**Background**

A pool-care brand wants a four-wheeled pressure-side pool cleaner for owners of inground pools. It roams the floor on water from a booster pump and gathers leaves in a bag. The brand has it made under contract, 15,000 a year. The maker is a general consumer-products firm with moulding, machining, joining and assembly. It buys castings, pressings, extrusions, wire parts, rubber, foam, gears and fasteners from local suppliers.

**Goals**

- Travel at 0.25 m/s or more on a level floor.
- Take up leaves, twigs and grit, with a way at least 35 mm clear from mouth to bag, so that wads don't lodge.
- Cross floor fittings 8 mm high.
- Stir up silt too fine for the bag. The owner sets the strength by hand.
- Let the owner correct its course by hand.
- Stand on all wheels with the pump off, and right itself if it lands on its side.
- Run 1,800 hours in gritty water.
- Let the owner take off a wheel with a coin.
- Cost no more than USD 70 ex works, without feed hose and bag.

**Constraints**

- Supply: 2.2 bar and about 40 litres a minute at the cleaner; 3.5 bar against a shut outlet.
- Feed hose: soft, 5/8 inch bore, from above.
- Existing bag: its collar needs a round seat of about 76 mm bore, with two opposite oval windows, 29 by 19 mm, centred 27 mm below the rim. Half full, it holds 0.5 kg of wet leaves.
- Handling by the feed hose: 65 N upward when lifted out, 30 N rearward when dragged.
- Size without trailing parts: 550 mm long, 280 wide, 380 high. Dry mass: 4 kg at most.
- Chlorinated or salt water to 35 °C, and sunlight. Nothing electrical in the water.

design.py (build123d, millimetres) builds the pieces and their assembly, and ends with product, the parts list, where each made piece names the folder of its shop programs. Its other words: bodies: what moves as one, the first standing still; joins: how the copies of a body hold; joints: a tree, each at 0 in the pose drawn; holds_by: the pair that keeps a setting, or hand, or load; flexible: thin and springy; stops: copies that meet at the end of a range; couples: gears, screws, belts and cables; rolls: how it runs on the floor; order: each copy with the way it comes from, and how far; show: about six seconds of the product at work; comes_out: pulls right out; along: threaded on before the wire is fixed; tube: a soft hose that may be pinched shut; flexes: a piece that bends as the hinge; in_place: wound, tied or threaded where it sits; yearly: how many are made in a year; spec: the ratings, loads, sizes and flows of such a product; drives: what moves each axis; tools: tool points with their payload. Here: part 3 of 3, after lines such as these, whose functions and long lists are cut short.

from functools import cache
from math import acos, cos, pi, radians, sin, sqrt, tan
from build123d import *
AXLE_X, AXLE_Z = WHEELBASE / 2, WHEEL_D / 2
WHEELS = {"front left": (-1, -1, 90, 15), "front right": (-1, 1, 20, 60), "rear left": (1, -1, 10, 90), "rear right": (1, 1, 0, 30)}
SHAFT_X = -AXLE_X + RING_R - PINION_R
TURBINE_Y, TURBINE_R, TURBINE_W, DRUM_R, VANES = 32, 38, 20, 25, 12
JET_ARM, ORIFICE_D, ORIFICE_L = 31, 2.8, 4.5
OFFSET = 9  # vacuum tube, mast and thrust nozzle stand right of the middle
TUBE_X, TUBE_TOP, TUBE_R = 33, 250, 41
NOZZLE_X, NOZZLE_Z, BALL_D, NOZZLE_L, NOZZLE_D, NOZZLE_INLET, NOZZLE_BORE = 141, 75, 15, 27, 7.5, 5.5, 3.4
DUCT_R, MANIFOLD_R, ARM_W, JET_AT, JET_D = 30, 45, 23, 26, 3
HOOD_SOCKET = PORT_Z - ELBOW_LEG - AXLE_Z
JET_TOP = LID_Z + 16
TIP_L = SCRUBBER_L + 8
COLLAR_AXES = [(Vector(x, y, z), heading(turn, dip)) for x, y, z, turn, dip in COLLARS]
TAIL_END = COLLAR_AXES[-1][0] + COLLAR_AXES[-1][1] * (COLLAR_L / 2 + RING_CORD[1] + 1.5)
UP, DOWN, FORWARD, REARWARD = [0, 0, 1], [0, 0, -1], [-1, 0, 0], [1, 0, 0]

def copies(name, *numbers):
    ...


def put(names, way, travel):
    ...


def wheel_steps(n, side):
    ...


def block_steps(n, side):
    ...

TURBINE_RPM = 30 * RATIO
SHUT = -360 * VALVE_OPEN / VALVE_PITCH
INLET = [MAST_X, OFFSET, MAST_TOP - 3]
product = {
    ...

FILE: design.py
    "order": [
        {"put": ["Frame-1"]},
        put(copies("Insert", *range(1, 9)), DOWN, 25),
        put("Feed seal-1", UP, 10), put("Feed mast-1", UP, 20), put(copies("Long screw", 3, 4), DOWN, 45),
        put("Vacuum tube-1", UP, 150), put(copies("Short screw", 10, 11), DOWN, 40),
        {"group": "manifold", "steps": [{"put": ["Manifold body-1"]}, put("Manifold lid-1", UP, 15), put("Ball seal-1", REARWARD, 15)]},
        put("Feed seal-2", DOWN, 15), put("@manifold", DOWN, 60), put(copies("Medium screw", 1, 2), DOWN, 35),
        block_steps(1, -1), block_steps(2, 1),
        {"group": "shaft", "steps": [
            {"put": ["Drive shaft-1"]}, put("Turbine-1", [0, 1, 0], 100), put("Cross pin-1", UP, 25), put("Long spacer-1", [0, -1, 0], 140), put("Short spacer-1", [0, 1, 0], 65),
            put("@block 1", [0, -1, 0], 45), put("@block 2", [0, 1, 0], 45)]},
        put("@shaft", UP, 130), put(copies("Short screw", 1, 2, 3, 4), UP, 25),
        put("Shaft cover-1", UP, 15), put("Turbine cover-1", UP, 40), put(copies("Short screw", 5, 6, 7, 8, 9), UP, 40),
        put("Elbow-1", [0, 1, 0], 20), put("Elbow-2", UP, 20),
        # The hose is bowed and pushed on one barb after the other
        {"put": ["Turbine hose-1"], "in_place": "threaded"}, {"put": copies("Hose tie", 1, 2), "in_place": "tied"},
        put(copies("Axle", 1, 2, 3, 4), UP, 30), put(copies("Axle plate", 1, 2, 3, 4), UP, 15),
        put(copies("Star washer", *range(1, 9)), UP, 15), put(copies("Axle screw", *range(1, 9)), UP, 35),
        {"group": "base", "steps": [{"put": ["Base-1"]}, put("Weight-1", UP, 75), put(copies("Long screw", 1, 2), UP, 85)]},
        put("@base", DOWN, 70), put(copies("Short screw", 12, 13), DOWN, 80),
        put("Thrust nozzle-1", REARWARD, 45), put("Nozzle retainer-1", REARWARD, 40), put(copies("Short screw", 14, 15), REARWARD, 45),
        put("Sand guard-1", [0, -1, 0], 35), put("Right sand guard-1", [0, 1, 0], 35),
        *[step for n, (_, side, _, _) in enumerate(WHEELS.values(), 1) for step in wheel_steps(n, side)],
        {"put": ["Top cover-1"], "path": [[0, 0, 85], [50, 0, 0], [0, 0, 160]]}, put("Medium screw-3", UP, 45),
        put("Drag ring-1", [0, 1, 0], 10), put("Tail screw-1", [0, 1, 0], 25), put("Float ring-1", REARWARD, 10),
        {"group": "float", "steps": [{"put": ["Float front-1"]}, put("Float rear-1", REARWARD, 10)]}, put("@float", REARWARD, 60),
        {"group": "tail", "steps": [
            {"put": ["Tail hose-1"]}, {"put": ["Tail clip-1"], "along": "Tail hose-1"},
            *[{"put": [name], "along": "Tail hose-1"} for n in range(1, 8) for name in (f"Collar-{2 * n - 1}", f"Wear ring-{n}", f"Collar-{2 * n}")][:-1],
            put("Tail tip-1", list(COLLAR_AXES[-1][1]), 30), put("Scrubber-1", list(COLLAR_AXES[-1][1]), TIP_L + 5)]},
        put("@tail", REARWARD, 20),
    ],
    "show": [
        {"move": {"float": 7, "thrust.tilt": 20, "tail screw": 300}, "seconds": 1},
        {"move": {"float": 0, "thrust.tilt": -20, "tail screw": -300}, "seconds": 1},
        *[{"move": {"turbine": 6 * TURBINE_RPM * second, "tail": swing}, "seconds": 1, "steady": True} for second, swing in enumerate((35, 55, 20, 50), 1)],
    ],
    "spec": {
        "grams": 2900,
        # The pump against a shut outlet; the cleaner lifted out by its hose, and dragged by it
        "loads": [*[{"in": name, "bar": 3.5} for name in ("Feed mast-1", "Manifold body-1")],
                  *[{"on": "Feed mast-1", "newtons": newtons, "way": way, "at": INLET} for newtons, way in ((65, UP), (30, REARWARD))]],
        "flows": [
            {"of": "water", "bar": 2.2, "in": INLET, "out": [NOZZLE_X + NOZZLE_L - 2, OFFSET, NOZZLE_Z], "bore": 3},
            *[{"of": "water", "bar": 2.2, "in": INLET, "out": [TUBE_X + way * JET_AT, OFFSET, JET_TOP - 2], "bore": 2.5} for way in (-1, 1)],
            {"of": "water", "bar": 2.2, "in": INLET, "out": [SHAFT_X - JET_ARM, TURBINE_Y, AXLE_Z + HOOD_SOCKET - 1], "bore": 3},
            {"of": "water", "bar": 2.2, "in": INLET, "out": list(TAIL_END + COLLAR_AXES[-1][1] * (TIP_L - 4)), "open": {"tail screw": 360}, "shut": {"tail screw": SHUT}, "bore": 2},
        ],
    },
}
